Subject: Chip conveyor for our small lathes

We build small lathes and machining centres, and our customers still shovel out the chips by hand. We need a hinged steel belt chip conveyor that takes chips and coolant from under the cutting zone and drops the chips into a bin. We expect to fit 300 a year.

Chips fall over an area 1.2 m long and 160 mm wide: steel, short or curled, up to 80 litres (50 kg) an hour, with 60 l/min of coolant. The coolant must run back into our tray. The tray is 1.7 m long and 300 mm wide inside, with its floor 104 mm and its front rim 140 mm above the shop floor. Under the cutting zone there is 150 mm of height above the tray floor. The bin is 600 mm high and has to push in at least 450 mm under the discharge.

Overall, please stay within 2.9 m long, 650 mm wide and 1.0 m high. Our fitting crane limits the dry mass to 170 kg.

Jams will happen. The conveyor must then stop by itself within 15 s, undamaged, and tell the machine. The operator must be able to run it backwards to free it. We supply 200 V three-phase at 50 or 60 Hz, 3 A at most. Electrical equipment is to follow IEC 60204-1.

It should cost no more than 3,000 euros to make. The maker is a general machinery builder with sheet metal, machining, welding and painting in house. Its suppliers cover castings, forgings, pressings, mouldings, extrusions, gears, heat treatment and standard drive and control parts.

The designer's answer:

**What the brief asks of the belt**

- Chips: at 1.48 m/min, 80 l/h on a strip 182 mm wide lies 80,000 / (88.9 × 182) = 5 mm deep on average. Volume is easy; bundles and jams set the sizes.
- Jam: the motor must not be able to tear the belt. This sets chain, pins and frame.
- Coolant: 60 l/min must leave below the carrying run, without the chips.

**Getting from a 150 mm gap to a 600 mm bin**

1. *Slope.* The casing lies level in the tray, climbs, and ends level over the bin. With the same bends and heights, a 30° climb makes the conveyor about 3.1 m long, over the limit. A 45° climb fits, but adds 194 mm of floor length and about 240 mm of belt. Wet chips need cleats on either slope, so I take 60°.

2. *Depth.* The casing is 102 mm deep, with the return pins 27 mm and the carrying pins 74 mm above its underside. Return cleats 20 mm high pass 5 mm over the pan and sweep out fines. The tail, of radius 66, is the highest point under the cutting zone, 132 mm above the tray floor.

3. *Bin room.* The legs stand behind the bin, with their feet 576 mm from the mouth. The head is open in front and below, so the folding belt drops its chips straight down.

**Keeping a belt on its path, and chips out of its chains**

4. *Belt.* Hinge plates 194 mm wide hang between two side chains of 31.75 mm pitch. There are 174 links, an even number because inner and outer chain links alternate. Every tenth link has a cleat, with one longer gap.

5. *Tracks and hold-downs.* Rollers run on 20 × 5 flat bar. At the knee, belt pull lifts the chain: 2 × 3.2 kN × sin 30° = 3.2 kN a side in a jam that loads both chains alike. A second bar over the rollers, with 2.0 mm of total play, takes this. If one chain pulls alone, the bar sees (6,388 / 203) × 15.2 × 6 / 5² = 115 N/mm², against 235 at yield. Fins on the inner side bars run 1.4 mm beside its edge and guide the belt sideways.

6. *Lips.* Skirts and risers hang inside the 19 mm high wings and lap about 3 mm below their tops. Shoulders close the space above the chains.

7. *Tail.* Plain discs turn the belt; only the head has to drive. They run on bronze bushes on a fixed axle, wetted by coolant.

**Pulling hard, but not too hard**

8. *Sprockets.* Eight teeth give a pitch radius of 41.5 mm, and the wings pass 7.8 mm over the 46 mm hub. With six teeth they would come within 20 mm of the axis and hit that hub.

9. *Gearmotor.* A coaxial unit with this motor and first stage would reach 285 mm beyond the drive face. That makes 676 mm overall, against 650 allowed. A hollow-shaft worm unit turns the motor along the casing. At 240:1 the shaft turns at 5.83 rpm.

10. *Limiter.* The 0.4 kW motor could give 400 / 0.611 = 655 N·m before losses, so a motor breaker alone doesn't protect the belt. A friction limiter slips at 265 N·m, or 265 / 0.0415 = 6.4 kN of pull. A cam pulses a switch every 10.3 s; if the pulse stays away for 12 s, the monitor drops the contactor. The limiter then absorbs 265 × 0.611 × 12 = 1.9 kJ at 50 Hz, and a fifth more at 60 Hz.

11. *Chain strength.* One chain may have to take the whole pull. A 6 mm pin keeps 26 mm² at its flat: 6,388 / (2 × 26) = 123 N/mm² in shear. Two side bars of 17.8 mm² net section see 179 N/mm². Pins are 42CrMo4 and bars C45, which yields at 340 or more. The bought inner links keep 13 mm² a plate if their bushes pass through, and would see 246; their supplier must state the yield load.

12. *Take-up.* At the tail, the jack screws would sit in the tray among chips. I put them at the head, with 40 mm forward and 10 mm back. The price is that the gearmotor moves too, so its rubber torque buffer rides in a slot.

**Where the money goes at 300 a year**

- *Casing:* 3 mm S235, laser cut, folded or rolled, and welded; no press tools. Head walls and jack lugs are S355, as they carry the take-up in a jam. Bends are kept simple: curved shoulders and flanges are separate rolled strips.
- *Pans and covers:* 2 mm. A third millimetre on pans and tail cap alone would add 5 kg.
- *Tracks:* flat bar, cut and bent, with toes at the free ends so that rollers run on without striking an edge.
- *Hinge plates:* 47,100 a year justify a progressive die. Drawing back its dimple punches also gives the cleat plates, which saves a second tool.
- *Wings and side bars:* stamped; wings are S355, because they pass a cleat's load to the pins.
- *Cleats:* only 5,100 a year, so laser cut and folded from 2.5 mm S355.
- *Shaft, axle, sprockets, tail wheels:* turned C45.
- *Bought:* gearmotor with limiter, UCP 206 bearings, chain inner links, bushes, and a stock IP66 enclosure with its switchgear.

**Building it round an endless belt**

1. Weld each side flat, with its tracks, hold-downs, shoulders and risers.
2. Join the sides with pans and tail cap, with a mandrel through both tail bosses. Add the stand and brackets; paint.
3. Fit tail wheels and spacer from inside, then push the axle in from the far side and lock it with its keeper.
4. Build the head shaft with sprockets and bearings, and slide it into the open-ended wall slots.
5. Mesh the links, pin and stake them. Feed the belt in at the mouth and close it with two pins held by split pins.
6. Fit the gearmotor, jack screws and cheeks; tension the belt.
7. Fit switch, hood, starter, cables and covers. Run it both ways.

**Check against the brief**

| Target | Verdict |
|---|---|
| 300 a year | Not shown: the processes suit it, but 104,400 wings a year need welding, and the hours must be worked out |
| Catch area 1,200 × 160 | Met: about 1,400 long, 182 between the lips |
| 80 l/h | To be tested. Mean depth is 5 mm, but hold on 60° depends on the chip. Each cleat must lift 0.29 l; chips that pile at 45° fill only 19.25² × 182 / (2 tan 15°) mm³ = 0.13 l ahead of it. For these, cleats must stand closer. About 45 mm is clear over the cleats at the tightest place, the knee |
| 60 l/min of coolant | To be tested. Forty slots give 4,720 mm²; at 10 mm head, 0.6 × 4,720 mm² × 0.44 m/s = 75 l/min if they stay clear. They lie 148 to 158 above the floor, higher than the front rim. Falling to 140, a jet flies 0.44 m/s × 0.06 s = 26 mm, and a centred casing leaves 23, so a deflector must turn it down; whether the tray's side then catches all of it is to be tested too |
| Tray and rim | Met: 269 wide over the tail axle, about 1,625 long below the rim; braces pass the rim at 154 |
| 150 under the cutting zone | Met: 132 |
| Bin 600 high, 450 deep | Met: lowest part above it at 679, and the guard to come must end just over 600; about 530 free, up to the motor cable |
| 2.9 × 0.65 × 1.0 m | Met: 2,552 with cheeks fully forward, 551, 899 |
| 170 kg dry | To be tested: 140 kg specified, estimated nearer 150; weigh the first one |
| Stops within 15 s, tells the machine | Met running forward: 12 s, and a dry contact opens. Missed in reverse, where the monitor is off and the operator stops the belt by letting go of the button, and forward while the start button is held, which bypasses the monitor. A time relay must cut the button off after 12 s, both ways |
| Undamaged by a jam | Missed at one place: a jam at a cleat's very end and top can bend that link. The limiter must slip at less: its torque has to be worked out from that link, and a full belt's start tested |
| Runs backwards | Met, while the button is held; with the time relay, for up to 12 s a press |
| 200 V, 3 A | Met while running: 2.0 A for the motor, 0.1 A for the controls. The motor must be ordered for 50 and 60 Hz. Missed at the start: a direct start takes about 4 × 2.0 = 8 A, over the limit. Will the buyer allow that briefly, or pay for an inverter? |
| IEC 60204-1 | Designed to it, but not shown: bonding, insulation and functions are to be tested with time relay and bin switch wired in |
| 3,000 euros | Not costed: quotes and shop hours must be added up before release. Served by the shared die, the tool-free casing and stock drive and control parts |

Weak spots:

- The mouth is guarded only by the bin. A fixed guard must close it down to the bin's rim, and a safety switch must stop the belt both ways while the bin is away.
- With the limiter at 265 N·m, a jam spread along a cleat loads a wing eye to an estimated 2.6 kN, against about 2.7 kN at yield, and can bend a cross pin just to its yield point. Both loads fall with the limiter's torque, which must be set to leave each a margin for its scatter.
- The tail bushes run in dirty coolant, so their play needs checking at each tray cleaning.
- The two low lugs are for lashing. Lift by the leg lugs and a strap under the intake. A crane may still be hooked to all four, so removable eyes on the intake, past the centre of mass, must replace the low pair and the strap.

I have yet to put these changes into the model that follows; the guard, bin switch, lifting eyes, time relay, deflector, cleat spacing, limiter setting, costing and the buyer's answer on the starting peak hold up its release.

design.py (build123d, millimetres) builds the pieces and their assembly, and ends with product, the parts list, where each made piece names the folder of its shop programs. Its other words: bodies: what moves as one, the first standing still; joins: how the copies of a body hold; joints: a tree, each at 0 in the pose drawn; after: joints that move first; holds_by: the pair that keeps a setting, or hand, or load; lifts_off: kept on by its weight, or free to be pulled out; stops: copies that meet at the end of a range; loops: pins that close a linkage; couples: gears, screws, belts and cables; followers: pushed along until they touch; order: each copy with the way it comes from, and how far; show: about six seconds of the product at work; stands: false if it is held, hung or bolted down; mounted: what a wall, door or bench holds; comes_out: pulls right out; pushed: stays until it is moved on; in_place: wound, tied or threaded where it sits; carries: the load of its use; yearly: how many are made in a year; spec: the ratings, loads, sizes and flows of such a product; drives: what moves each axis; tools: tool points with their payload; harnesses: wires and cables with their ends, holds and runs, cut to length. Part 1 of 4:

FILE: design.py
"""Hinged steel belt chip conveyor: 200 mm belt, 60 degree incline, 0.4 kW drive.

x runs from the discharge mouth to the tail. The drive is on the far side, +y.
Handed pieces are drawn for the far side and mirrored for the near one.
"""
from bisect import bisect
from functools import cache
from itertools import accumulate
from math import acos, asin, atan2, cos, degrees, dist, radians, sin, sqrt, tan

from build123d import *


# ---------------------------------------------------------------- sizes
# Stock
WALL, COVER, PLATE = 3, 2, 6  # casing sheet, cover sheet, plate; inside bend radii are one thickness
PAN = COVER  # pans and tail cap only close the casing, and carry no track
TRACK_W, TRACK_T = 20, 5  # flat bar of the tracks
CORNER_R = 2  # of cut plates that hands meet
EDGE, LEAD_IN, CENTRE_ANGLE = 0.5, 1, 60  # chamfers and centre holes of turned pieces
PRESS_FIT, UNIT_PLAY = 0.045, 0.05  # of bought pins; round the moving part of a bought unit
BEVEL_ANGLE, BEVEL_LAND = 15, 0.5  # of the edges that the belt runs onto

# Threads, and the holes that clear them
M4, M5, M6, M8, M10, M12, M16, M20, M22 = 4, 5, 6, 8, 10, 12, 16, 20, 22
COARSE_PITCH = {M4: 0.7, M5: 0.8, M6: 1, M8: 1.25, M10: 1.5, M12: 1.75}
TAP_DRILL = {size: round(size - pitch, 1) for size, pitch in COARSE_PITCH.items()}
CLEARANCE = {M4: 4.5, M5: 5.5, M8: 8.4, M10: 10.2}
COVER_HOLE = 6.5  # takes up the scatter of the welded casing
UNIT_HOLE = 4.3  # for M4 in bought switches and clips

# Screws: thread and length
COVER_SCREW, CHEEK_BOLT, KEEPER_SCREW = (M5, 6), (M8, 16), (M5, 8)  # ISO 7380
HOOD_SCREW, RAIL_SCREW, LID_SCREW, CLIP_SCREW = (M5, 8), (M4, 6), (M4, 6), (M4, 8)  # ISO 7380
CLAMP_BOLT, BUFFER_BOLT, TORQUE_BOLT, SWITCH_PLATE_BOLT, END_BOLT = (M12, 45), (M10, 30), (M8, 25), (M8, 25), (M8, 25)  # ISO 4017
PANEL_SCREW, EARTH_SCREW = (M5, 16), (M5, 8)  # ISO 4017
SWITCH_SCREW = (M4, 35)  # ISO 4762
EARTH_STUD, CLIP_STUD = (M5, 12), (M4, 10)  # self-clinching

# Casing
WIDTH, DEPTH, INCLINE = 254, 102, 60
INTAKE_Z, HEAD_FLOOR = 104, 737  # undersides of the two level runs
CURVE_R = 175  # inside radius of the neck (upper curve) and the knee (lower curve)
NECK_X, TAIL_X, TAIL_R, RAMP = 403, 2450, 66, 14
OPENING = 182  # between the lips, which hang down inside the belt's wings
LIP_ANGLE, LIP_X, MOUTH_Z = 25, 275, 683
SHAFT_SLOT = 40
RISER_H, RISER_SKIRT, COVER_W = 44, 12, 226
APRON_RUN, APRON_SLOPE, APRON_LIP = 36, 8, 13  # the incline cover runs on past its seam, flattens, and ends in an upturned lip
SKIRT_H, SKIRT_RISE, SKIRT_FLARE, SKIRT_GUSSETS = 23, 1, 50, (6, 700)
HEAD_GUIDE = (260, 16, 12)
DRAIN, DRAIN_PITCH, DRAIN_COUNT, DRAIN_H = (40, 3), (60, 7), (20, 2), 49  # coolant slots in the far wall, between the two runs
COVER_SCREW_Y = 107
HEAD_SCREWS, NECK_SCREWS, INCLINE_SCREWS = (25, 195, 365), (13, 37), (20, 235, 450)
RATING_AT, RATING_SIZE, RATING_T, RATING_RIVETS, RIVET_D, RIVET_HOLE = (339, 799), (139, 66), 1, (125, 52), 2.5, 2.7

# Tracks
GUIDE_LEAD, GUIDE_BEVEL, NECK_GUIDE_FROM = 40, 45, 8  # straight ends of the hold-downs; the head guide's end; degrees into the neck
TOE_L, TOE_R, TOE_ANGLE = 10, 10, 15  # the free end of every bar is bent away from the rollers
TRACK_TOE_L, TRACK_TOE_ANGLE = 20, 30  # a track's toe falls 12, to pick up a slack belt
NOSE = 3  # the bars that guide the belt are narrowed by this a side at their free ends
TAIL_ROOM, TAIL_DIP, TAIL_WRAP, TAIL_TOE = 1.5, 6, 120, 20  # the return track dips under the tail wheel and curls up behind it

# Stand
ANGLE, ANGLE_T = 40, 4
LEG_X, LEG_TOP, BRACE_Z, BRACE_END = 600, 622, 194, 902
FOOT, FOOT_X, ANCHOR_AT, ANCHOR_HOLE = 68, 576, (606, 166), 14
LUG_H, LUG_OUT, LUG_T, LUG_HOLE = 58, 54, 10, 28

# Belt
PITCH, LINKS, CLEAT_EVERY = 31.75, 174, 10  # one gap between cleats takes the four odd links
CARRY_H, RETURN_H, DISCHARGE_Z = 74, 27, 813  # pin axes above the casing's underside, and on top of the sprockets
RISE = 18  # the belt climbs to the tail more steeply than the casing, and so keeps clear of the ramp's foot
PLATE_W, PLATE_T, KNUCKLES, HINGE_GAP, PLATE_SNIPE = 194, 1.5, 7, 0.5, 3
PIN_D, PIN_FLAT, PIN_HEAD, PIN_LEAD, PIN_PLAY = 6, 2.2, (8, 2), 0.4, 0.05
KNUCKLE_BORE, KNUCKLE_WRAP, KICK_R, KICK_L = 6.3, 270, 0.75, 1.3
DIMPLE_D, DIMPLE_H, DIMPLE_PITCH, DIMPLES = 3, 1.2, 30, 6
WING_H, WING_FOOT, WING_EAR, WING_TIP_R, WING_OFFSET, WING_JOGGLE, WING_BEND_R = 19, 7.5, 28, 2, 1.8, 30, 2.25
CLEAT_H, CLEAT_L = 20, 174
CLEAT_FACE, CLEAT_T, CLEAT_R, CLEAT_SLOPE, CLEAT_TAB = 25, 2.5, 3.75, 72, 9.5  # the face is measured from the trailing pin
CLEAT_X = 1366
ROLLER_D, CHAIN_GAP, BUSH_D, BUSH_BORE, BAR_H, BAR_END, BAR_T = 19.05, 8, 8.5, 6.1, 15, 8, 2
FIN_H, FIN_L, FIN_SLOPE, FIN_R = 16, 18, 60, 3  # the guide fin of an inner side bar
CHAIN_Y, BAR_PLAY, TRACK_PLAY, GUIDE_PLAY = 108.8, 0.2, 0.2, 1.8
COTTER_D, COTTER_END, COTTER_EYE, COTTER_EYE_Z = 1.6, 3.2, (1.3, 0.6), 4.8  # ISO 1234, in the end of a pin to ISO 2341
HINGE_RANGE = (-17, 60)  # backward a wing meets the next cleat; forward the free chain curls onto itself

# Head shaft and take-up
HEAD_X, SHAFT_D, SHAFT_NEAR_END = 130.5, 30, 178  # the take-up stands where the new belt is just taut
SHAFT_BODY_D, SHAFT_FIT, UNDERCUT, END_THREAD = 35, 0.02, (2, 0.3), (M8, 20, 25)  # thread: size, length, drilled depth
TEETH, TOOTH_W, TIP_D, TIP_RELIEF, FLANK_ARC, SEAT_PLAY = 8, 7.2, 96, (5, 1.2), 40, 0.25
HUB_D, HUB_L, HUB_ROOT_R = 46, 46, 2  # wings and inner side bars pass 7.8 over the hub
SET_SCREW_L, SET_SCREW_TURNS = 6, (0, 90)  # on the key and on the shaft
KEY_W, KEY_H, KEY_IN_SHAFT, KEY_IN_HUB, SPROCKET_KEY_L, DRIVE_KEY_L = 8, 7, 4, 3.3, 40, 90  # DIN 6885
BLOCK_H, BLOCK_BOLTS, BLOCK_BASE, BLOCK_SLOT = 42.9, 121, (165, 48, 17), (21, 17)  # UCP 206
BLOCK_R, BLOCK_W, BLOCK_HAUNCH, BLOCK_BLEND, BLOCK_CORNER_R, BLOCK_RELIEF = 39, 30, 44, 3, 12, (44, 3)
NIPPLE_ANGLE, NIPPLE_HEXAGON, NIPPLE_NECK, NIPPLE_HEAD, NIPPLE_H, GREASE_WAY = 60, (7, 3), 4.4, (6.5, 4.5), 9.5, 2  # DIN 71412
INSERT_D, SEAL_D, INSERT_W, COLLAR_D, COLLAR_IN, COLLAR_OUT, COLLAR_SCREW_Y = 62, 58, 28, 42, 15.9, 22.2, 18.2  # UC 206
SHELF, SHELF_T, SHELF_L, FAR_SHELF_X = 50, 5, 224, 14
GUSSET_SNIPE = 8  # clears the root radius of the rolled angle
SLOT_WASHER = (30, 13, 6)  # DIN 7349
TAKE_UP, LET_OFF, SLOT_PLAY = 40, 10, 1
JACK_X, JACK_LUG, JACK_L, JACK_PITCH, LOCK_NUT_H = 236, (12, 41, 38), 90, COARSE_PITCH[M12], 6
CHEEK_X, CHEEK_Z, CHEEK_NOSE, CHEEK_NOSE_R = 75, (680, 822), (11, 765, 806), 25
CHEEK_BOLT_X, CHEEK_BOLT_Z, CHEEK_SHIFT = 39, (809, 704), 25

# Tail
AXLE_D, AXLE_PLAY, AXLE_END, AXLE_GAP, AXLE_HOLE = 20, 0.08, 5, 1, 20.5  # it stands out past its keeper, and ends short of the near wall
TAIL_BUSH_D, TAIL_BUSH_L, BUSH_FIT = 26, 30, 0.035  # ISO 4379 C 20 x 26 x 30, s6 in a seat H7
TAIL_HUB_D, TAIL_TOE_GAP = 40, 26.5  # the carrying track ends so far short of the wheel's axis
BOSS_D, BOSS_BORE, BOSS_NOSE_H, BOSS_PLAY = 39, 20.2, 1, 0.35
SPACER_D, SPACER_T, SPACER_PLAY = 26, 2.5, 0.4
KEEPER, KEEPER_PAD_H, KEEPER_SCREWS, KEEPER_BITE, KEEPER_SLOT = (70, 22), 56, 52, 4, 3.5

# Drive: worm box 075 with a helical first stage and an IEC 71 motor
DRIVE_Y, DRIVE_BORE, SLEEVE_D = 196, 28, 45
SUPPORT_RING = (40, DRIVE_BORE, 2)  # DIN 988, between the step of the shaft and the hollow shaft
STEP_EDGE, STEP_UNDERCUT = 0.3, 0.9  # they leave the step a flat face for the ring's sharp bore
BOX_W, BOX_H, WORM_RISE, WORM_D, SPIGOT_D, SPIGOT_H, BOX_CIRCLE, BOX_HOLE = 114, 86, 75, 76, 95, 3, 115, 8.5
DRUM_D, DRUM_W, PAD_D, SPIGOT_HOLE, BOX_THREAD_L = 150, 90, 134, 95.4, 18
BOX_FOOT, BOX_FEET, BOX_FOOT_HOLE, BOX_WEB, BOX_BLEND = (140, 110, 8), (120, 90), 11, (100, 60), 5
BOX_FINS = (3, 12, 4)  # width of the gaps, pitch, count
WORM_X, WORM_CORNER_R, OIL_PLUG = -64, 16, (17, 6)
STAGE_X, STAGE_L, STAGE_D, STAGE_DROP = 112, 70, 104, 54
MOTOR_D, MOTOR_L, STATOR_D, RIB, RIB_CIRCLE, RIBS = 140, 215, 120, (12, 3), 124, 24
FAN_L, COWL_R, VENT, VENT_DEPTH, VENTS = 70, 14, (32, 5), 4, 16
TERMINAL_X, TERMINAL_DROP, TERMINAL_BOX, TERMINAL_NECK, TERMINAL_R, TERMINAL_EDGE = 215, 90, (90, 90, 46), (60, 50), 8, 3
TERMINAL_ENTRY_Y, TERMINAL_ENTRY_L, ENTRY_THREAD_L = -23, 30, 10
LIMITER_D, LIMITER_L, LIMITER_NUT = 70, 12, (64, 7)  # nut: across corners, height
MOTOR_RPM, RATIO, RATED_NM, SLIP_NM = 1400, 240, 230, 265  # at 50 Hz
TORQUE_T, TORQUE_RIM, BUFFER_AT = 10, 11, (165, 26)  # the buffer's place is measured from the shaft
BUFFER_D, BUFFER_L, BUFFER_SLEEVE, BUFFER_PLAY = 30, 18, (16, 20), 1
REACTION, REACTION_T, REACTION_SLOT_L = (126, 52, 64), 5, 85
CAM_D, CAM_T, CAM_LIFT, SWITCH_PLATE_T, SWITCH_SHIFT = 60, 10, 4, 8, 3
CAM_PIN_D, CAM_PIN_L, CAM_PIN_WALL, CAM_PIN_HOLE = 3, 14, 0.6, 3.5  # ISO 8752
CAM_PIN_X, CAM_PIN_DEPTH = -8.5, 9
SWITCH, SWITCH_SCREWS, SWITCH_ENTRY_L = (62, 30, 31), 21, 24
SWITCH_HEAD, SWITCH_TRIP, SWITCH_FREE = 13, 28, 31  # EN 50047 form C, from the holes: the head's face, the roller as it switches and as it stands free
PLUNGER_D, PLUNGER_Y, PLUNGER_IN, PLUNGER_ROLLER, PLUNGER_TRAVEL = 8, 12.5, 10, (11, 4), 6
HOOD_X, HOOD_H, HOOD_OUT, HOOD_FLANGE = (-60, 114), 140, 38, 16
HOOD_SCREW_Z, HOOD_SLOT, CORNER_GAP = 80, 24, 0.2

# Starter
STARTER_X, STARTER_Z, STARTER = 705, 420, (200, 110, 300)
BRACKET_TAB, BRACKET_WINDOW = (712, 316), (110, 190, 10)
STARTER_FLANGE, LID_RIM, LID_LAP, LID_GAP, LID_SCREW_X, LID_SCREWS = 22, 14, 5, 2, 75, 272
LID_AXIS, LID_HINGES, LID_SWING = (-110, 102), 200, 110  # the axis is measured from the middle of the box's back
LID_EYE, LID_EYE_PLAY, LID_PIN, LID_PIN_FIT = (8, 20), 0.2, (4, 40), 0.02  # diameters and lengths; the pin is ISO 2338
LID_BLOCK, LID_HEEL = (6, 8), (3, 9)  # a hinge's block: how far behind the axis, thickness; its heel: thickness, reach
GASKET_T, GASKET_W, STANDOFF_D = 3, 8, 9
PANEL, PANEL_SCREWS, PANEL_BOSS_D, PANEL_GAP = (180, 250), (160, 230), 12, 5
PANEL_T, PANEL_NOTCH = 4, (-42, 50, 27)  # notch round the casing's earth screw: x, width, depth
GEAR_RAIL, TERMINAL_RAIL = (0, -72, 176), (23, 38, 130)  # x and z from the box's middle, length; DIN rail 35 x 7.5
RAIL_W, RAIL_H, RAIL_BACK, RAIL_T, RAIL_END = 35, 7.5, 27, 1, 7
CLAW_H, CLAW_BITE, CLAW_PLAY = 3, 0.6, 0.1  # of the devices on the rail's lips
WIRE_LEVEL, WIRE_HOLE, WIRE_DEPTH, SCREW_WELL = 20, 4, 8, 3
DEVICE_SHOULDER, DEVICE_NOSE = 0.7, 0.5  # shares of a device's depth and height
SWITCHGEAR = {  # rail, x, size, terminals in a row, their pitch
    "Motor breaker": (TERMINAL_RAIL, 62, (45, 76, 90), 3, 14),
    "Speed monitor": (TERMINAL_RAIL, 28, (22.5, 64, 70), 4, 5.5),
    "Terminal strip": (TERMINAL_RAIL, -9, (50, 40, 48), 6, 6.2),
    "Reversing contactor": (GEAR_RAIL, 38, (90, 57, 58), 10, 9),
    "Control breaker": (GEAR_RAIL, -50, (36, 70, 85), 2, 18),
    "Control supply": (GEAR_RAIL, -78, (17.5, 55, 90), 3, 5),
}
KNOB_D, KNOB_H, KNOB_SEAT, KNOB_SWING = 32, 8, 6, 90
SPINDLE, SPINDLE_PIN, SPINDLE_PIN_Z, SPINDLE_PLAY, KEYHOLE_T = 6, (3, 14), -8, 0.5, 2  # the door coupling
HANDLE_PLATE, HANDLE_STEM_D, HANDLE_GRIP, HASP, PADLOCK_AT, PADLOCK_HOLE = (56, 6), 16, (54, 10, 18), (14, 4), (21, 16), 7
BUTTON_PITCH, BUTTON_Z, BUTTON_HOLE, BUTTON_NOTCH = 50, 106, 22.5, (3.2, 24.1)  # IEC 60947-5-1, 22 mm devices
BEZEL_D, BEZEL_H, BUTTON_NECK, BUTTON_LUG, STEM_D, STEM_L = 29, 8, (M22, 1, 12), (2.8, 12.5, 1.5), 12, 15  # neck: thread, pitch, length
MUSHROOM, STOP_DISC, CAP_D, CAP_H, SELECTOR_GRIP = (40, 12), (50, 1.5), 26, 4, (7, 24, 16)
BUTTON_STROKE, STEM_ROOM, SELECTOR_SWING = 4, 1, 45
CONTACT_BLOCK, CONTACT_PITCH, CONTACT_DEPTH = (30, 40, 42), 9, 28
ENTRY_X, ENTRY_Y, INLET_Z, INLET_NECK = (-10, 26), 50, 120, 10  # two glands in the top and the inlet in the side, from the middle of the box's back
SIGNAL_PLUG_AT = (60, 32)  # in the top
PLUGS = {  # by their neck: diameter and length of shell, hexagon, cup and poles, and the poles' circle
    M20: ((23, 24), (25, 5), (19, 14), (2, 10), 11),
    M16: ((12, 18), (19, 4), (8.2, 10), (1, 7), 5),
}
POLES = 4
BOX_STUD, LID_STUD, EARTH_SCREW_AT, LUG_GAP = (65, -134), (-20, -10), (-55, 110), 0.8  # earth points: y and z in the side, x and z in lid and bracket
BOX_TIE, LID_TIE, TIE_MOUNT, TIE_PAD_T, TIE_BRIDGE, TIE_SLOT = (84, -60), (-64, 62), (19, 19, 5), 2, (5, 9), (4, 1.5)
BOX_CLIP, COWL_CLIP_X, CLIP_W, CLIP_T, CLIP_TAIL = (71, 58), 340, 12, 2, 6
GLANDS = {M20: (24, 28, 12), M16: (19, 25, 5.5)}  # across flats, height, cable
GLAND_PITCH, GLAND_NECK, GLAND_PLAY, GLAND_HEXAGON_H = 1.5, 8, 0.2, 6
GLAND_NUT, GLAND_NUT_H = {M22: 28, M20: 26, M16: 22}, 5

# ---------------------------------------------------------------- places worked out from the sizes
SIDES = NEAR, FAR = -1, 1
HALF = WIDTH / 2
INSIDE = HALF - WALL
RISER_Y = OPENING / 2 + WALL
SHOULDER_W, FLANGE_W = INSIDE - RISER_Y, COVER_W / 2 - RISER_Y
OUTER_R = CURVE_R + DEPTH
HEAD_TOP, INTAKE_TOP = HEAD_FLOOR + DEPTH, INTAKE_Z + DEPTH
INCLINE_L = (HEAD_FLOOR - INTAKE_Z - (CURVE_R + OUTER_R) * (1 - cos(radians(INCLINE)))) / sin(radians(INCLINE))
NECK = (NECK_X, HEAD_FLOOR - CURVE_R)
KNEE = (NECK_X + (CURVE_R + OUTER_R) * sin(radians(INCLINE)) + INCLINE_L * cos(radians(INCLINE)), INTAKE_Z + OUTER_R)
TAIL = (TAIL_X, INTAKE_Z + TAIL_R)
INTAKE_L = TAIL_X - KNEE[0]
DRAIN_AT = (TAIL_X - INTAKE_L / 2, INTAKE_Z + DRAIN_H)
LIP_L = (NECK_X - CURVE_R * sin(radians(LIP_ANGLE)) - LIP_X) / cos(radians(LIP_ANGLE))
RAMP_L = (TAIL_R * (1 + cos(radians(RAMP))) - DEPTH) / sin(radians(RAMP))
RAMP_X = TAIL_X - TAIL_R * sin(radians(RAMP)) - RAMP_L * cos(radians(RAMP))
PITCH_R = PITCH / 2 / sin(radians(180 / TEETH))
HEAD = (HEAD_X, round(DISCHARGE_Z - PITCH_R, 1))
WHEEL_R = TAIL_R - RETURN_H  # of the pin axes round the tail
CREST_R, HOLLOW_R = CURVE_R + CARRY_H, OUTER_R - CARRY_H  # of the carrying run: over the neck; in the knee and at the foot of the ramp
RISE_L = (TAIL_R + WHEEL_R * cos(radians(RISE)) - CARRY_H - HOLLOW_R * (1 - cos(radians(RISE)))) / sin(radians(RISE))
LEVEL_L = INTAKE_L - (WHEEL_R + HOLLOW_R) * sin(radians(RISE)) - RISE_L * cos(radians(RISE))
UNDER, OVER = ROLLER_D / 2 + TRACK_PLAY, ROLLER_D / 2 + GUIDE_PLAY  # from the pin axes to track and hold-down
BAR_Y = CHAIN_GAP / 2 + BAR_T + BAR_PLAY  # from the chain's middle to a side bar
SHELF_Z, BLOCK_Y = HEAD[1] - BLOCK_H, HALF + SHELF / 2
JACK_Z = SHELF_Z + BLOCK_BASE[2] / 2
CLAMP_SLOT, CHEEK_SLOT = (TAKE_UP + LET_OFF + M12, M12 + SLOT_PLAY), (2 * CHEEK_SHIFT + M8, M8 + SLOT_PLAY)
CLAMP_SLOT_X = [HEAD_X + (LET_OFF - TAKE_UP + end * BLOCK_BOLTS) / 2 for end in (-1, 1)]
DRIVE_FACE = DRIVE_Y + BOX_W
SWITCH_FACE, CAM_Y = DRIVE_FACE + SWITCH_PLATE_T, DRIVE_FACE + SPIGOT_H + LIMITER_L
SWITCH_SCREW_X = CAM_D / 2 + SWITCH_TRIP  # it switches at half the cam's lift
SWITCH_X, PRELOAD = SWITCH_SCREW_X - SWITCH_HEAD, SWITCH_FREE - SWITCH_TRIP - CAM_LIFT / 2
STARTER_Y = KEEPER_Y = HALF + PLATE
STARTER_AT = (STARTER_X + STARTER[0] / 2, STARTER_Z + STARTER[2] / 2)
BUTTON_X = [SWITCHGEAR["Motor breaker"][1] - k * BUTTON_PITCH for k in range(3)]  # stop, start, selector
LOW = (Align.CENTER, Align.CENTER, Align.MIN)
HIGH = (Align.CENTER, Align.CENTER, Align.MAX)


# ---------------------------------------------------------------- drawing aids
def toward(point, heading, length):
    return point[0] + length * cos(radians(heading)), point[1] + length * sin(radians(heading))


def bearing(a, b):
    return degrees(atan2(b[1] - a[1], b[0] - a[0]))


def leg_length(leg):
    """A leg of a course is a straight length, or a bend (radius, degrees to the left)."""
    return leg[0] * radians(abs(leg[1])) if isinstance(leg, tuple) else leg


def follow(point, heading, leg, share=1):
    """The point and heading after that share of a leg."""
    if not isinstance(leg, tuple):
        return toward(point, heading, leg * share), heading
    turn = leg[1] * share
    return toward(point, heading + turn / 2, 2 * leg[0] * sin(radians(abs(turn) / 2))), heading + turn


def strip(plane, point, heading, legs, start, end):
    """The section of a bent sheet or bar that lies from start to end on the left of a course."""
    with BuildSketch(plane) as section:
        with BuildLine():
            Line(*(toward(point, heading + 90, left) for left in (start, end)))
            for leg in legs:
                marks = [follow(point, heading, leg, share) for share in (0, 0.5, 1)]
                for left in (start, end):
                    a, b, c = (toward(p, h + 90, left) for p, h in marks)
                    ThreePointArc(a, b, c) if isinstance(leg, tuple) else Line(a, c)
                point, heading = marks[-1]
            Line(*(toward(point, heading + 90, left) for left in (start, end)))
        make_face()
    return section.sketch


def strip_ends(point, heading, legs):
    """Both ends of a course, each with the heading that leads into it."""
    *_, (end, onward) = accumulate(legs, lambda mark, leg: follow(*mark, leg), initial=(point, heading))
    return [(point, heading), (end, onward + 180)]


def elevation(origin=(0, 0), y=0):
    """A plane for sketching in the machine's x and z, for a piece whose own origin lies there. It faces -y."""
    return Plane(origin=(-origin[0], y, -origin[1]), x_dir=(1, 0, 0), z_dir=(0, -1, 0))


def at(point, y=0, turn=0):
    """A place in the side view, turned anticlockwise as seen from the near side."""
    return Location((point[0], y, point[1]), (0, -turn, 0))


def facing(side):
    """Turns a piece's z out of that side of the machine."""
    return Rot(-90 * side, 0, 0)


def formed(point, heading, legs, start, end, width):
    """Sheet or flat bar of one width, bent along a course in the side view."""
    with BuildPart() as piece:
        extrude(strip(Plane.XZ, point, heading, legs, start, end), width / 2, both=True)
    return piece.part


def other_hand(part):
    with BuildPart() as piece:
        add(part)
        mirror(about=Plane.XZ, mode=Mode.REPLACE)
    return piece.part


def bevel(point, heading, thickness, length):
    """What is ground off an edge of a sheet that lies on the far wall, at y = 0. The sheet runs on from the point along the heading."""
    depth = thickness - BEVEL_LAND
    with BuildPart() as wedge:
        with BuildSketch(Plane(at(point, turn=heading))):
            Polygon((0, -BEVEL_LAND), (0, -thickness), (depth / tan(radians(BEVEL_ANGLE)), -thickness), align=None)
        extrude(amount=length, both=True)
    return wedge.part


def ring(outside, bore, length):
    with BuildPart() as piece:
        Cylinder(outside / 2, length, align=LOW)
        Hole(bore / 2)
    return piece.part


def chamfered(corners, sizes):
    """A half section of (radius, place along the axis), with its corners cut back by these sizes."""
    points = []
    for k, (corner, size) in enumerate(zip(corners, sizes)):
        neighbours = corners[k - 1], corners[(k + 1) % len(corners)]
        points += [toward(corner, bearing(corner, other), size) for other in neighbours] if size else [corner]
    return points


def turned(section):
    """A half section revolved about z."""
    with BuildPart() as piece:
        with BuildSketch(Plane.XZ):
            Polygon(*section, align=None)
        revolve()
    return piece.part


def angle_bar(size, wall, length):
    """Equal angle along x, heel on the axis, one leg toward +y and one hanging down."""
    with BuildPart() as piece:
        with BuildSketch(Plane.YZ):
            Polygon((0, 0), (0, -size), (wall, -size), (wall, -wall), (size, -wall), (size, 0), align=None)
        extrude(amount=length)
    return piece.part


def shoulder_section(x, top):
    """The top edge of a far wall, folded inward over the chain."""
    return strip(Plane.YZ.offset(x), (0, top - 2 * WALL), 90, [(2 * WALL, 90), SHOULDER_W - WALL], 0, WALL)


def riser_section(skirt):
    """A far riser above the shoulder, with the cover flange folded outward."""
    legs = [skirt + RISER_H - 2 * WALL, (WALL, -90), FLANGE_W - WALL]
    return strip(Plane.YZ, (0, -skirt), 90, legs, 0, WALL)


SEAM = 90 - INCLINE  # heading from the neck's centre to its seam; the knee's seam lies opposite
INCLINE_AT = at(toward(NECK, SEAM, CURVE_R), turn=-INCLINE)
APRON_START = toward(KNEE, SEAM, RISER_H - CURVE_R)
APRON_BEND = (2 * WALL, INCLINE - APRON_SLOPE)
APRON_FOLD = follow(*follow(APRON_START, -INCLINE, APRON_RUN), APRON_BEND)[0]
APRON_L = (KNEE[0] - APRON_FOLD[0]) / cos(radians(APRON_SLOPE))
RETURN_R = CURVE_R + RETURN_H  # the return run climbs from under the sprocket to this radius in the neck
CLIMB = bearing(HEAD, NECK) + degrees(asin((PITCH_R + RETURN_R) / dist(HEAD, NECK)))
CLIMB_L = sqrt(dist(HEAD, NECK) ** 2 - (PITCH_R + RETURN_R) ** 2)
APPROACH = bearing(HEAD, NECK) + degrees(asin((CREST_R - PITCH_R) / dist(HEAD, NECK)))  # of the carrying run between sprocket and neck
APPROACH_L = sqrt(dist(HEAD, NECK) ** 2 - (CREST_R - PITCH_R) ** 2)


# ---------------------------------------------------------------- casing
@cache
def make_head_wall_far():
    fold, lip = HEAD_TOP - 2 * WALL, toward(NECK, 90 + LIP_ANGLE, CURVE_R)
    with BuildPart() as wall:
        with BuildSketch(elevation(NECK)):
            with BuildLine():
                Polyline(lip, toward(lip, LIP_ANGLE, -LIP_L), (LIP_X, MOUTH_Z), (0, MOUTH_Z), (0, fold), (NECK_X - WALL, fold),
                         (NECK_X - WALL, fold - WALL / 2), (NECK_X, fold - WALL / 2), (NECK_X, HEAD_TOP))  # bend relief
                CenterArc(NECK, OUTER_R, SEAM, INCLINE)
                Line(toward(NECK, SEAM, OUTER_R), toward(NECK, SEAM, CURVE_R))
                CenterArc(NECK, CURVE_R, SEAM, INCLINE + LIP_ANGLE)
            make_face()
            with Locations((0, HEAD[1])):
                SlotCenterToCenter(2 * (HEAD_X + LET_OFF), SHAFT_SLOT, mode=Mode.SUBTRACT)
            with Locations([(CHEEK_BOLT_X, z) for z in CHEEK_BOLT_Z]):
                SlotOverall(*CHEEK_SLOT, mode=Mode.SUBTRACT)
        extrude(amount=WALL)
        extrude(shoulder_section(-NECK_X, OUTER_R), NECK_X - WALL, dir=(1, 0, 0))
    return wall.part


def make_head_wall_near():
    with BuildPart() as wall:
        add(make_head_wall_far())
        mirror(about=Plane.XZ, mode=Mode.REPLACE)
        with BuildSketch(elevation(NECK)), Locations(RATING_AT), GridLocations(*RATING_RIVETS, 2, 2):
            Circle(RIVET_HOLE / 2)
        extrude(amount=-WALL, mode=Mode.SUBTRACT)
    return wall.part


def make_incline_wall():
    with BuildPart() as wall:
        Box(INCLINE_L, WALL, DEPTH - 2 * WALL, align=(Align.CENTER, Align.MAX, Align.MIN))
        extrude(shoulder_section(0, DEPTH), INCLINE_L / 2, both=True)
    return wall.part


@cache
def intake_wall():
    fold = INTAKE_TOP - 2 * WALL
    relief = fold - WALL / 2  # bend reliefs
    with BuildPart() as wall:
        with BuildSketch(elevation(KNEE)):
            with BuildLine():
                Polyline((KNEE[0], INTAKE_TOP), (KNEE[0], relief), (KNEE[0] + WALL, relief), (KNEE[0] + WALL, fold), (RAMP_X - WALL, fold),
                         (RAMP_X - WALL, relief), (RAMP_X, relief), (RAMP_X, INTAKE_TOP), toward(TAIL, 90 + RAMP, TAIL_R))
                CenterArc(TAIL, TAIL_R, -90, 180 + RAMP)
                Line((TAIL_X, INTAKE_Z), (KNEE[0], INTAKE_Z))
                CenterArc(KNEE, OUTER_R, 180 + SEAM, INCLINE)
                Line(toward(KNEE, SEAM, -OUTER_R), toward(KNEE, SEAM, -CURVE_R))
                CenterArc(KNEE, CURVE_R, 180 + SEAM, INCLINE)
            make_face()
        extrude(amount=WALL)
        extrude(shoulder_section(WALL, -CURVE_R), RAMP_X - KNEE[0] - 2 * WALL, dir=(1, 0, 0))
    return wall.part


def make_intake_wall_far():
    """Coolant leaves above the return run, whose cleats sweep the settled chips along the closed pan and round the tail."""
    with BuildPart() as wall:
        add(intake_wall())
        with BuildSketch(elevation(KNEE)):
            with Locations(DRAIN_AT), GridLocations(*DRAIN_PITCH, *DRAIN_COUNT):
                SlotOverall(*DRAIN)
            with Locations(TAIL):
                Circle(AXLE_HOLE / 2)  # the tail axle goes in from this side
        extrude(amount=WALL, mode=Mode.SUBTRACT)
    return wall.part


def make_intake_wall_near():
    return other_hand(intake_wall())


def make_neck_shoulder():
    return formed((0, OUTER_R), 0, [(OUTER_R, -INCLINE)], -WALL, 0, SHOULDER_W)


def make_knee_shoulder():
    return formed((0, -CURVE_R), 180, [(CURVE_R, -INCLINE)], 0, WALL, SHOULDER_W)


def make_ramp_shoulder():
    return formed((0, 0), 0, [RAMP_L], -WALL, 0, SHOULDER_W)


def make_ramp_lip():
    """Carries the skirt's lip on up the ramp at the same height over the belt, so that chips stay out of the chain"""
    over, foot, hollow = DEPTH - RISER_SKIRT - CARRY_H, (RAMP_X, INTAKE_TOP), (KNEE[0] + LEVEL_L, KNEE[1])
    start = bearing(hollow, foot)
    with BuildPart() as lip:
        with BuildSketch(elevation(foot)):
            with BuildLine():
                edge = CenterArc(hollow, HOLLOW_R - over, start, RISE - 90 - start)
                Polyline(edge @ 1, toward(TAIL, 90 + RAMP, WHEEL_R + over), toward(TAIL, 90 + RAMP, TAIL_R), foot, edge @ 0)
            make_face()
        extrude(amount=WALL / 2, both=True)
    return lip.part


def make_neck_pan():
    return formed(toward((0, 0), SEAM, CURVE_R), 180 - INCLINE, [(CURVE_R, INCLINE + LIP_ANGLE), LIP_L], -PAN, 0, 2 * INSIDE)


def make_incline_pan():
    return formed((0, 0), 0, [INCLINE_L], 0, PAN, 2 * INSIDE)


def make_knee_pan():
    return formed((0, -OUTER_R), 180, [(OUTER_R, -INCLINE)], -PAN, 0, 2 * INSIDE)


def make_intake_pan():
    with BuildPart() as pan:
        Box(INTAKE_L, 2 * INSIDE, PAN, align=LOW)
    return pan.part


def make_tail_cap():
    return formed((0, -TAIL_R), 0, [(TAIL_R, 180 + RAMP)], 0, PAN, 2 * INSIDE)


def straight_riser(length, screws):
    with BuildPart() as riser:
        extrude(riser_section(RISER_SKIRT), length / 2, both=True)
        with Locations([(x - length / 2, COVER_SCREW_Y - RISER_Y, RISER_H) for x in screws]):
            Hole(M5 / 2, WALL)
    return riser.part


def make_head_riser_far():
    return straight_riser(NECK_X, HEAD_SCREWS)


def make_head_riser_near():
    return other_hand(make_head_riser_far())


def make_incline_riser():
    return straight_riser(INCLINE_L, INCLINE_SCREWS)


def make_neck_riser():
    return formed((0, OUTER_R), 0, [(OUTER_R, -INCLINE)], -RISER_SKIRT, RISER_H, WALL)


def neck_sheet(start, end, width, hole, across):
    """A strip rolled round the neck at the top of the risers, with the holes of the cover screws."""
    top = OUTER_R + RISER_H
    with BuildPart() as sheet:
        extrude(strip(Plane.XZ, (0, top), 0, [(top, -INCLINE)], start, end), width / 2, both=True)
        with Locations([Rot(0, turn, 0) * Pos(0, y, top) for turn in NECK_SCREWS for y in across]):
            Hole(hole / 2, 2 * WALL)
    return sheet.part


def make_neck_flange():
    return neck_sheet(-WALL, 0, FLANGE_W, M5, [0])


def make_knee_riser():
    with BuildPart() as riser:
        with BuildSketch(elevation(KNEE)):
            with BuildLine():
                bend = follow(APRON_START, -INCLINE, APRON_RUN)
                Polyline(toward(KNEE, SEAM, -CURVE_R - RISER_SKIRT), APRON_START, bend[0])
                ThreePointArc(bend[0], follow(*bend, APRON_BEND, 0.5)[0], APRON_FOLD)
                Polyline(APRON_FOLD, toward(APRON_FOLD, -APRON_SLOPE, APRON_L), (KNEE[0], INTAKE_TOP - RISER_SKIRT))
                CenterArc(KNEE, CURVE_R + RISER_SKIRT, 180 + SEAM, INCLINE)
            make_face()
        extrude(amount=WALL / 2, both=True)
    return riser.part


def make_apron_flange():
    return formed((0, 0), 0, [APRON_RUN, APRON_BEND, APRON_L], -WALL, 0, FLANGE_W)


SKIRT_FOLD = follow((0, SKIRT_RISE), 90, (WALL, -SKIRT_FLARE))[0]
SKIRT_L = (SKIRT_H - SKIRT_FOLD[1] - WALL * sin(radians(SKIRT_FLARE))) / cos(radians(SKIRT_FLARE))


def make_skirt_far():
    """A lip that laps down inside the wings, and a flare whose end runs up the tail ramp."""
    length, rim = RAMP_X - KNEE[0], toward(SKIRT_FOLD, 90 - SKIRT_FLARE, SKIRT_L)
    flare = Plane(origin=(0, *SKIRT_FOLD), x_dir=(1, 0, 0), z_dir=(0, -cos(radians(SKIRT_FLARE)), sin(radians(SKIRT_FLARE))))
    with BuildPart() as skirt:
        extrude(strip(Plane.YZ, (0, -RISER_SKIRT), 90, [RISER_SKIRT + SKIRT_RISE, (WALL, -SKIRT_FLARE)], 0, WALL), length, dir=(1, 0, 0))
        with BuildSketch(flare):
            Polygon((0, 0), (length, 0), (length + (rim[1] - WALL) / tan(radians(RAMP)), SKIRT_L - WALL),
                    (length + (rim[1] - WALL) / tan(radians(RAMP)), SKIRT_L), (0, SKIRT_L), align=None)
        extrude(amount=WALL)
    return skirt.part


def make_skirt_near():
    return other_hand(make_skirt_far())


def make_skirt_gusset():
    toe, rim = (toward(SKIRT_FOLD, 90 - SKIRT_FLARE, reach) for reach in (WALL, SKIRT_L))
    with BuildPart() as gusset:
        with BuildSketch(Plane.YZ):
            Polygon((toe[0], 0), (rim[0], 0), rim, toe, align=None)
        extrude(amount=WALL / 2, both=True)
    return gusset.part


def make_rating_plate():
    with BuildPart() as plate:
        with BuildSketch(Plane.XZ):
            RectangleRounded(*RATING_SIZE, CORNER_R)
            with GridLocations(*RATING_RIVETS, 2, 2):
                Circle(RIVET_HOLE / 2, mode=Mode.SUBTRACT)
        extrude(amount=RATING_T)
    return plate.part


# ---------------------------------------------------------------- tracks
# A hold-down runs over the carrying rollers from the tail to the neck. Its inner edge, and that of the return track, guide the belt by the
# fins of its inner side bars. Bars and lips are welded against one gauge, which bears on the wall's shoulder.
TRACK_TOE, GUIDE_TOE = (UNDER + TRACK_T + TOE_R, -TRACK_TOE_ANGLE), (OVER + TRACK_T + TOE_R, TOE_ANGLE)
TOE_RUN = TRACK_TOE[0] * sin(radians(TRACK_TOE_ANGLE)) + TRACK_TOE_L * cos(radians(TRACK_TOE_ANGLE))
HEAD_TRACK_L = NECK_X - HEAD_X - TIP_D / 2 - LET_OFF - TOE_RUN  # the straight ends of the tracks, as far as their toes
RETURN_TRACK_L = CLIMB_L - PITCH - LET_OFF - TOE_RUN
RAMP_TRACK_L = RISE_L - TAIL_TOE_GAP - TOE_RUN
RETURN_TRACK_AT = toward(toward((0, 0), 90 + CLIMB, RETURN_R), CLIMB, -RETURN_TRACK_L)


def toe_first(point, heading, legs, toe, length):
    """The course with a toe ahead of it, so that a roller that sags or lifts runs onto the bar and doesn't strike its end."""
    radius, turn = toe
    heel, back = follow(point, heading + 180, (radius, -turn))
    return toward(heel, back, length), heading - turn, [length, toe, *legs]


def track(point, heading, legs):
    """Flat bar under the rollers, along a course of the pin axes that runs toward the tail."""
    return formed(point, heading, legs, -UNDER - TRACK_T, -UNDER, TRACK_W)


def hold_down(point, heading, legs):
    """Flat bar over the rollers: belt pull would lift them out of a hollow bend, and a slack run that is pushed over the neck would buckle."""
    return formed(point, heading, legs, OVER, OVER + TRACK_T, TRACK_W)


def nosed(bar, point, heading):
    """Both edges of a bar's free end are ground back, so that the fins run in beside it. The bar runs on from the point along the heading."""
    with BuildPart() as piece:
        add(bar)
        with BuildSketch(Plane(at(point, turn=heading))):
            Polygon((0, TRACK_W / 2 - NOSE), (NOSE / tan(radians(BEVEL_ANGLE)), TRACK_W / 2), (0, TRACK_W / 2), align=None)
            mirror(about=Plane.XZ)
        extrude(amount=ROLLER_D, both=True, mode=Mode.SUBTRACT)
    return piece.part


def over_neck(radius, *onward):
    start = toward((0, 0), 90 - NECK_GUIDE_FROM, radius)
    return toe_first(start, -NECK_GUIDE_FROM, [(radius, NECK_GUIDE_FROM - INCLINE), *onward], GUIDE_TOE, TOE_L)


def round_knee(radius, lead, *onward):
    return toward(toward((0, 0), SEAM, -radius), -INCLINE, -lead), -INCLINE, [lead, (radius, INCLINE), *onward]


def under_tail():
    radius = WHEEL_R + TAIL_ROOM
    slope = (TAIL_ROOM - 2 * radius * (1 - cos(radians(TAIL_DIP)))) / sin(radians(TAIL_DIP))
    level = INTAKE_L - 2 * radius * sin(radians(TAIL_DIP)) - slope * cos(radians(TAIL_DIP))
    return (0, RETURN_H - OUTER_R), 0, [level, (radius, -TAIL_DIP), slope, (radius, TAIL_DIP + TAIL_WRAP), TAIL_TOE]


NECK_GUIDE, INTAKE_RETURN_TRACK = over_neck(CREST_R), under_tail()
RAMP_GUIDE = (0, -HOLLOW_R), 0, [LEVEL_L, (HOLLOW_R, RISE), GUIDE_LEAD, GUIDE_TOE, TOE_L]
NECK_RETURN_TRACK = toe_first(RETURN_TRACK_AT, CLIMB, [RETURN_TRACK_L, (RETURN_R, -INCLINE - CLIMB)], TRACK_TOE, TRACK_TOE_L)


def make_head_track():
    return track(*toe_first((-HEAD_TRACK_L, CREST_R), 0, [HEAD_TRACK_L, (CREST_R, -INCLINE)], TRACK_TOE, TRACK_TOE_L))


def make_neck_return_track():
    return nosed(track(*NECK_RETURN_TRACK), *strip_ends(*NECK_RETURN_TRACK)[0])


def make_knee_track():
    return track(*round_knee(HOLLOW_R, INCLINE_L))


def make_knee_return_track():
    return track(*round_knee(OUTER_R - RETURN_H, INCLINE_L))


def make_intake_track():
    return track((0, -HOLLOW_R), 0, [LEVEL_L, (HOLLOW_R, RISE), RAMP_TRACK_L, TRACK_TOE, TRACK_TOE_L])


def make_intake_return_track():
    """Its curl keeps the wings and cleats of a slack belt off the tail cap."""
    return nosed(track(*INTAKE_RETURN_TRACK), *strip_ends(*INTAKE_RETURN_TRACK)[1])


def make_neck_guide():
    return nosed(hold_down(*NECK_GUIDE), *strip_ends(*NECK_GUIDE)[0])


def make_neck_return_guide():
    return hold_down(*over_neck(RETURN_R, GUIDE_TOE, TOE_L))


def make_knee_guide():
    return hold_down(*round_knee(HOLLOW_R, INCLINE_L))


def make_knee_return_guide():
    return hold_down(*toe_first(*round_knee(OUTER_R - RETURN_H, GUIDE_LEAD, GUIDE_LEAD, GUIDE_TOE, TOE_L), GUIDE_TOE, TOE_L))


def make_ramp_guide():
    return nosed(hold_down(*RAMP_GUIDE), *strip_ends(*RAMP_GUIDE)[1])


def make_head_guide():
    """The bar under the shoulder that keeps the chain from climbing out of the sprocket. The rollers run in under its bevel."""
    length, width, height = HEAD_GUIDE
    with BuildPart() as guide:
        with BuildSketch(Plane.XZ):
            Polygon((0, 0), (0, -height), (length - height * tan(radians(GUIDE_BEVEL)), -height), (length, 0), align=None)
        extrude(amount=width / 2, both=True)
    return guide.part


# ---------------------------------------------------------------- covers
def make_head_cover():
    with BuildPart() as cover:
        Box(NECK_X, COVER_W, COVER, align=(Align.MIN, Align.CENTER, Align.MIN))
        with Locations([(x, side * COVER_SCREW_Y) for x in HEAD_SCREWS for side in SIDES]):
            Hole(COVER_HOLE / 2)
    return cover.part


NECK_SCREW_Y = (COVER_W / 2 + RISER_Y) / 2


def make_neck_cover():
    return neck_sheet(0, COVER, COVER_W, COVER_HOLE, [-NECK_SCREW_Y, NECK_SCREW_Y])


def make_incline_cover():
    legs = [INCLINE_L + APRON_RUN, APRON_BEND, APRON_L - 2 * COVER, (2 * COVER, 90), APRON_LIP]
    with BuildPart() as cover:
        extrude(strip(Plane.XZ, (0, 0), 0, legs, 0, COVER), COVER_W / 2, both=True)
        with Locations([(x, side * COVER_SCREW_Y) for x in INCLINE_SCREWS for side in SIDES]):
            Hole(COVER_HOLE / 2)
    return cover.part


def make_cheek_far():
    """Closes the shaft slot ahead of the bearing, and leads the chips down."""
    (low, high), (nose, chin, brow) = CHEEK_Z, CHEEK_NOSE
    with BuildPart() as cheek:
        with BuildSketch(elevation((0, low))) as outline:
            Polygon((0, low), (CHEEK_X, low), (CHEEK_X, high), (0, high), (-nose, brow), (-nose, chin), align=None)
            fillet(outline.vertices().group_by(Axis.X)[0], CHEEK_NOSE_R)
            with Locations([(CHEEK_BOLT_X, z) for z in CHEEK_BOLT_Z]):
                Circle(CLEARANCE[M8] / 2, mode=Mode.SUBTRACT)
        extrude(amount=COVER)
        add(bevel((CHEEK_X, 0), 180, COVER, high - low), mode=Mode.SUBTRACT)
    return cheek.part


def make_cheek_near():
    return other_hand(make_cheek_far())


# ---------------------------------------------------------------- stand
def make_leg():
    return angle_bar(ANGLE, ANGLE_T, LEG_TOP - PLATE)


def make_side_brace():
    return angle_bar(ANGLE, ANGLE_T, BRACE_END - LEG_X - ANGLE)


def make_cross_brace():
    return angle_bar(ANGLE, ANGLE_T, WIDTH)


def make_foot():
    with BuildPart() as foot:
        with BuildSketch():
            RectangleRounded(FOOT, FOOT, CORNER_R, align=Align.MIN)
            with Locations((ANCHOR_AT[0] - FOOT_X, ANCHOR_AT[1] - HALF)):
                Circle(ANCHOR_HOLE / 2, mode=Mode.SUBTRACT)
        extrude(amount=PLATE / 2, both=True)
    return foot.part


def make_lifting_lug():
    with BuildPart() as lug:
        with BuildSketch(Plane.YZ) as outline:
            Rectangle(LUG_OUT, LUG_H, align=Align.MIN)
            fillet(outline.vertices().group_by(Axis.X)[-1], LUG_OUT / 2)
            with Locations((LUG_OUT / 2, LUG_H / 2)):
                Circle(LUG_HOLE / 2, mode=Mode.SUBTRACT)
        extrude(amount=LUG_T / 2, both=True)
    return lug.part


# ---------------------------------------------------------------- take-up
def slotted_shelf(start):
    """Carries a UCP 206; the slots give the take-up its travel."""
    with BuildPart() as shelf:
        with Locations((start, 0)):
            add(angle_bar(SHELF, SHELF_T, SHELF_L - start))
        with BuildSketch(), Locations([(x, SHELF / 2) for x in CLAMP_SLOT_X]):
            SlotOverall(*CLAMP_SLOT)
        extrude(amount=-SHELF_T, mode=Mode.SUBTRACT)
        with BuildSketch(elevation((0, SHELF_Z))), Locations((CHEEK_BOLT_X, CHEEK_BOLT_Z[1])):
            SlotOverall(*CHEEK_SLOT)
        extrude(amount=-SHELF_T, mode=Mode.SUBTRACT)
    return shelf.part


def make_shelf_far():
    return slotted_shelf(FAR_SHELF_X)


def make_shelf_near():
    return other_hand(slotted_shelf(0))


def make_shelf_gusset():
    with BuildPart() as gusset:
        Box(PLATE, SHELF - SHELF_T, SHELF - SHELF_T, align=(Align.CENTER, Align.MIN, Align.MAX))
        chamfer(gusset.edges().filter_by(Axis.X).group_by(Axis.Z)[-1].sort_by(Axis.Y)[0], GUSSET_SNIPE)
    return gusset.part


def make_jack_lug():
    thick, out, high = JACK_LUG
    with BuildPart() as lug:
        with BuildSketch(Plane.YZ):
            Rectangle(out, high, align=(Align.MIN, Align.CENTER))
            with Locations((SHELF / 2, 0)):
                Circle(M12 / 2, mode=Mode.SUBTRACT)
        extrude(amount=thick / 2, both=True)
    return lug.part


def grease_nipple():
    d, height = NIPPLE_HEAD
    with BuildPart() as nipple:
        with Locations((0, 0, NIPPLE_H)):
            Cylinder(d / 2, height, align=HIGH)
        chamfer(nipple.edges().filter_by(GeomType.CIRCLE), LEAD_IN)
        Cylinder(NIPPLE_NECK / 2, NIPPLE_H, align=LOW)
        add(hexagon(*NIPPLE_HEXAGON))
    return nipple.part


def make_pillow_block():
    """UCP 206 housing, about the shaft's axis."""
    length, width, thick = BLOCK_BASE
    with BuildPart() as block:
        with BuildSketch(Plane.XZ):
            Circle(BLOCK_R)
            Polygon((-BLOCK_HAUNCH, thick - BLOCK_H), (BLOCK_HAUNCH, thick - BLOCK_H), (BLOCK_R, 0), (-BLOCK_R, 0), align=None)
        extrude(amount=BLOCK_W / 2, both=True)
        fillet(block.edges().filter_by(Axis.Y, reverse=True).filter_by(Axis.X, reverse=True), BLOCK_BLEND)
        with BuildSketch(Plane.XY.offset(-BLOCK_H)):
            RectangleRounded(length, width, BLOCK_CORNER_R)
            with GridLocations(BLOCK_BOLTS, 0, 2, 1):
                SlotOverall(*BLOCK_SLOT, mode=Mode.SUBTRACT)
        extrude(amount=thick)
        with Locations((0, 0, -BLOCK_H)):
            Box(BLOCK_RELIEF[0], width, BLOCK_RELIEF[1], align=LOW, mode=Mode.SUBTRACT)
        with Locations(Rot(0, NIPPLE_ANGLE, 0) * Pos(0, 0, BLOCK_R - EDGE)):
            add(grease_nipple())
            Hole(GREASE_WAY / 2, BLOCK_R / 2)
        Sphere(INSERT_D / 2, rotation=(90, 0, 0), mode=Mode.SUBTRACT)
        Cylinder(SEAL_D / 2 + 2 * UNIT_PLAY, width, rotation=(90, 0, 0), mode=Mode.SUBTRACT)
    return block.part


def make_insert_outer_ring():
    with BuildPart() as outer:
        Sphere(INSERT_D / 2, rotation=(90, 0, 0))
        Box(2 * INSERT_D, INSERT_W, 2 * INSERT_D, mode=Mode.INTERSECT)
        with Locations(facing(FAR)):
            Cylinder(SEAL_D / 2, INSERT_W)
            Hole(COLLAR_D / 2 + UNIT_PLAY)
    return outer.part


COLLAR_SCREWS = [Rot(0, turn, 0) * Pos(0, COLLAR_SCREW_Y, COLLAR_D / 2) for turn in (-60, 60)]

def make_insert_inner_ring():
    with BuildPart() as inner:
        with BuildSketch(elevation(y=COLLAR_OUT)):
            Circle(COLLAR_D / 2)
            Circle(SHAFT_D / 2, mode=Mode.SUBTRACT)
        extrude(amount=COLLAR_OUT + COLLAR_IN)
        with Locations(COLLAR_SCREWS):
            Hole(M6 / 2, COLLAR_D / 2)
    return inner.part


# ---------------------------------------------------------------- head shaft
WHEEL_FACE = CHAIN_Y + TOOTH_W / 2  # the outer face of sprockets and tail wheels
HUB_Y, SET_SCREW_Y = WHEEL_FACE - HUB_L / 2, -HUB_L / 2
DRIVE_KEY_Y = DRIVE_Y + BOX_W / 2
SHAFT_SHOULDER, SHAFT_STEP, SHAFT_FAR_END = WHEEL_FACE - HUB_L, DRIVE_Y - SPIGOT_H - SUPPORT_RING[2], CAM_Y - 1
SEAT_R, STUB_R = (SHAFT_D - SHAFT_FIT) / 2, (DRIVE_BORE - SHAFT_FIT) / 2
SHAFT_SEATS = [(SEAT_R, -SHAFT_SHOULDER, -SHAFT_NEAR_END, UNDERCUT[1]), (SEAT_R, SHAFT_SHOULDER, SHAFT_STEP, UNDERCUT[1]),
               (STUB_R, SHAFT_STEP, SHAFT_FAR_END, STEP_UNDERCUT)]  # radius, shoulder, end, depth of the undercut
KEYWAYS = [(-HUB_Y, SHAFT_D, SPROCKET_KEY_L), (HUB_Y, SHAFT_D, SPROCKET_KEY_L), (DRIVE_KEY_Y, DRIVE_BORE, DRIVE_KEY_L)]


def make_head_shaft():
    """Ground h7 seats for inserts and sprockets, whose shoulders set the chains' gauge. The stub is the keyed shaft 28 of a worm box 075."""
    size, length, drilled = END_THREAD
    corners = [(0, -SHAFT_NEAR_END), (SEAT_R, -SHAFT_NEAR_END), (SEAT_R, -SHAFT_SHOULDER), (SHAFT_BODY_D / 2, -SHAFT_SHOULDER),
               (SHAFT_BODY_D / 2, SHAFT_SHOULDER), (SEAT_R, SHAFT_SHOULDER), (SEAT_R, SHAFT_STEP), (STUB_R, SHAFT_STEP),
               (STUB_R, SHAFT_FAR_END), (0, SHAFT_FAR_END)]
    with BuildPart() as shaft:
        with BuildSketch():
            Polygon(*chamfered(corners, [0, LEAD_IN, 0, EDGE, EDGE, 0, STEP_EDGE, 0, LEAD_IN, 0]), align=None)
            for radius, shoulder, end, depth in SHAFT_SEATS:
                with Locations((radius - depth, shoulder)):  # run-out for the grinding wheel
                    SlotOverall(SHAFT_D, UNDERCUT[0], align=(Align.MIN, Align.MIN if end > shoulder else Align.MAX), mode=Mode.SUBTRACT)
        revolve(axis=Axis.Y)
        for y, d, key in KEYWAYS:
            with BuildSketch(Plane.XY.offset(d / 2)), Locations((0, y)):
                SlotOverall(key, KEY_W, rotation=90)
            extrude(amount=-KEY_IN_SHAFT, mode=Mode.SUBTRACT)
        with Locations(Pos(0, SHAFT_FAR_END, 0) * facing(FAR)):
            CounterBoreHole(TAP_DRILL[size] / 2, size / 2, length, drilled)
            CounterSinkHole(size / 2, (size + LEAD_IN) / 2, size, CENTRE_ANGLE)  # takes the tailstock's centre
            with Locations((CAM_PIN_X, 0)):
                Hole(CAM_PIN_D / 2, CAM_PIN_DEPTH)
    return shaft.part


SPROCKET_SECTION = chamfered(
    [(SHAFT_D / 2, TOOTH_W / 2 - HUB_L), (HUB_D / 2, TOOTH_W / 2 - HUB_L), (HUB_D / 2, -TOOTH_W / 2), (TIP_D / 2 - TIP_RELIEF[0], -TOOTH_W / 2),
     (TIP_D / 2, TIP_RELIEF[1] - TOOTH_W / 2), (TIP_D / 2, TOOTH_W / 2 - TIP_RELIEF[1]), (TIP_D / 2 - TIP_RELIEF[0], TOOTH_W / 2), (SHAFT_D / 2, TOOTH_W / 2)],
    [LEAD_IN, LEAD_IN, 0, 0, 0, 0, 0, EDGE])
HUB_SCREWS = [Rot(0, turn, 0) * Pos(0, SET_SCREW_Y, HUB_D / 2) for turn in SET_SCREW_TURNS]
ROLLER_SEAT = ROLLER_D / 2 + SEAT_PLAY
NEXT_SEAT = toward((0, 0), 360 / TEETH, PITCH_R)  # seen from the seat that lies on the x axis
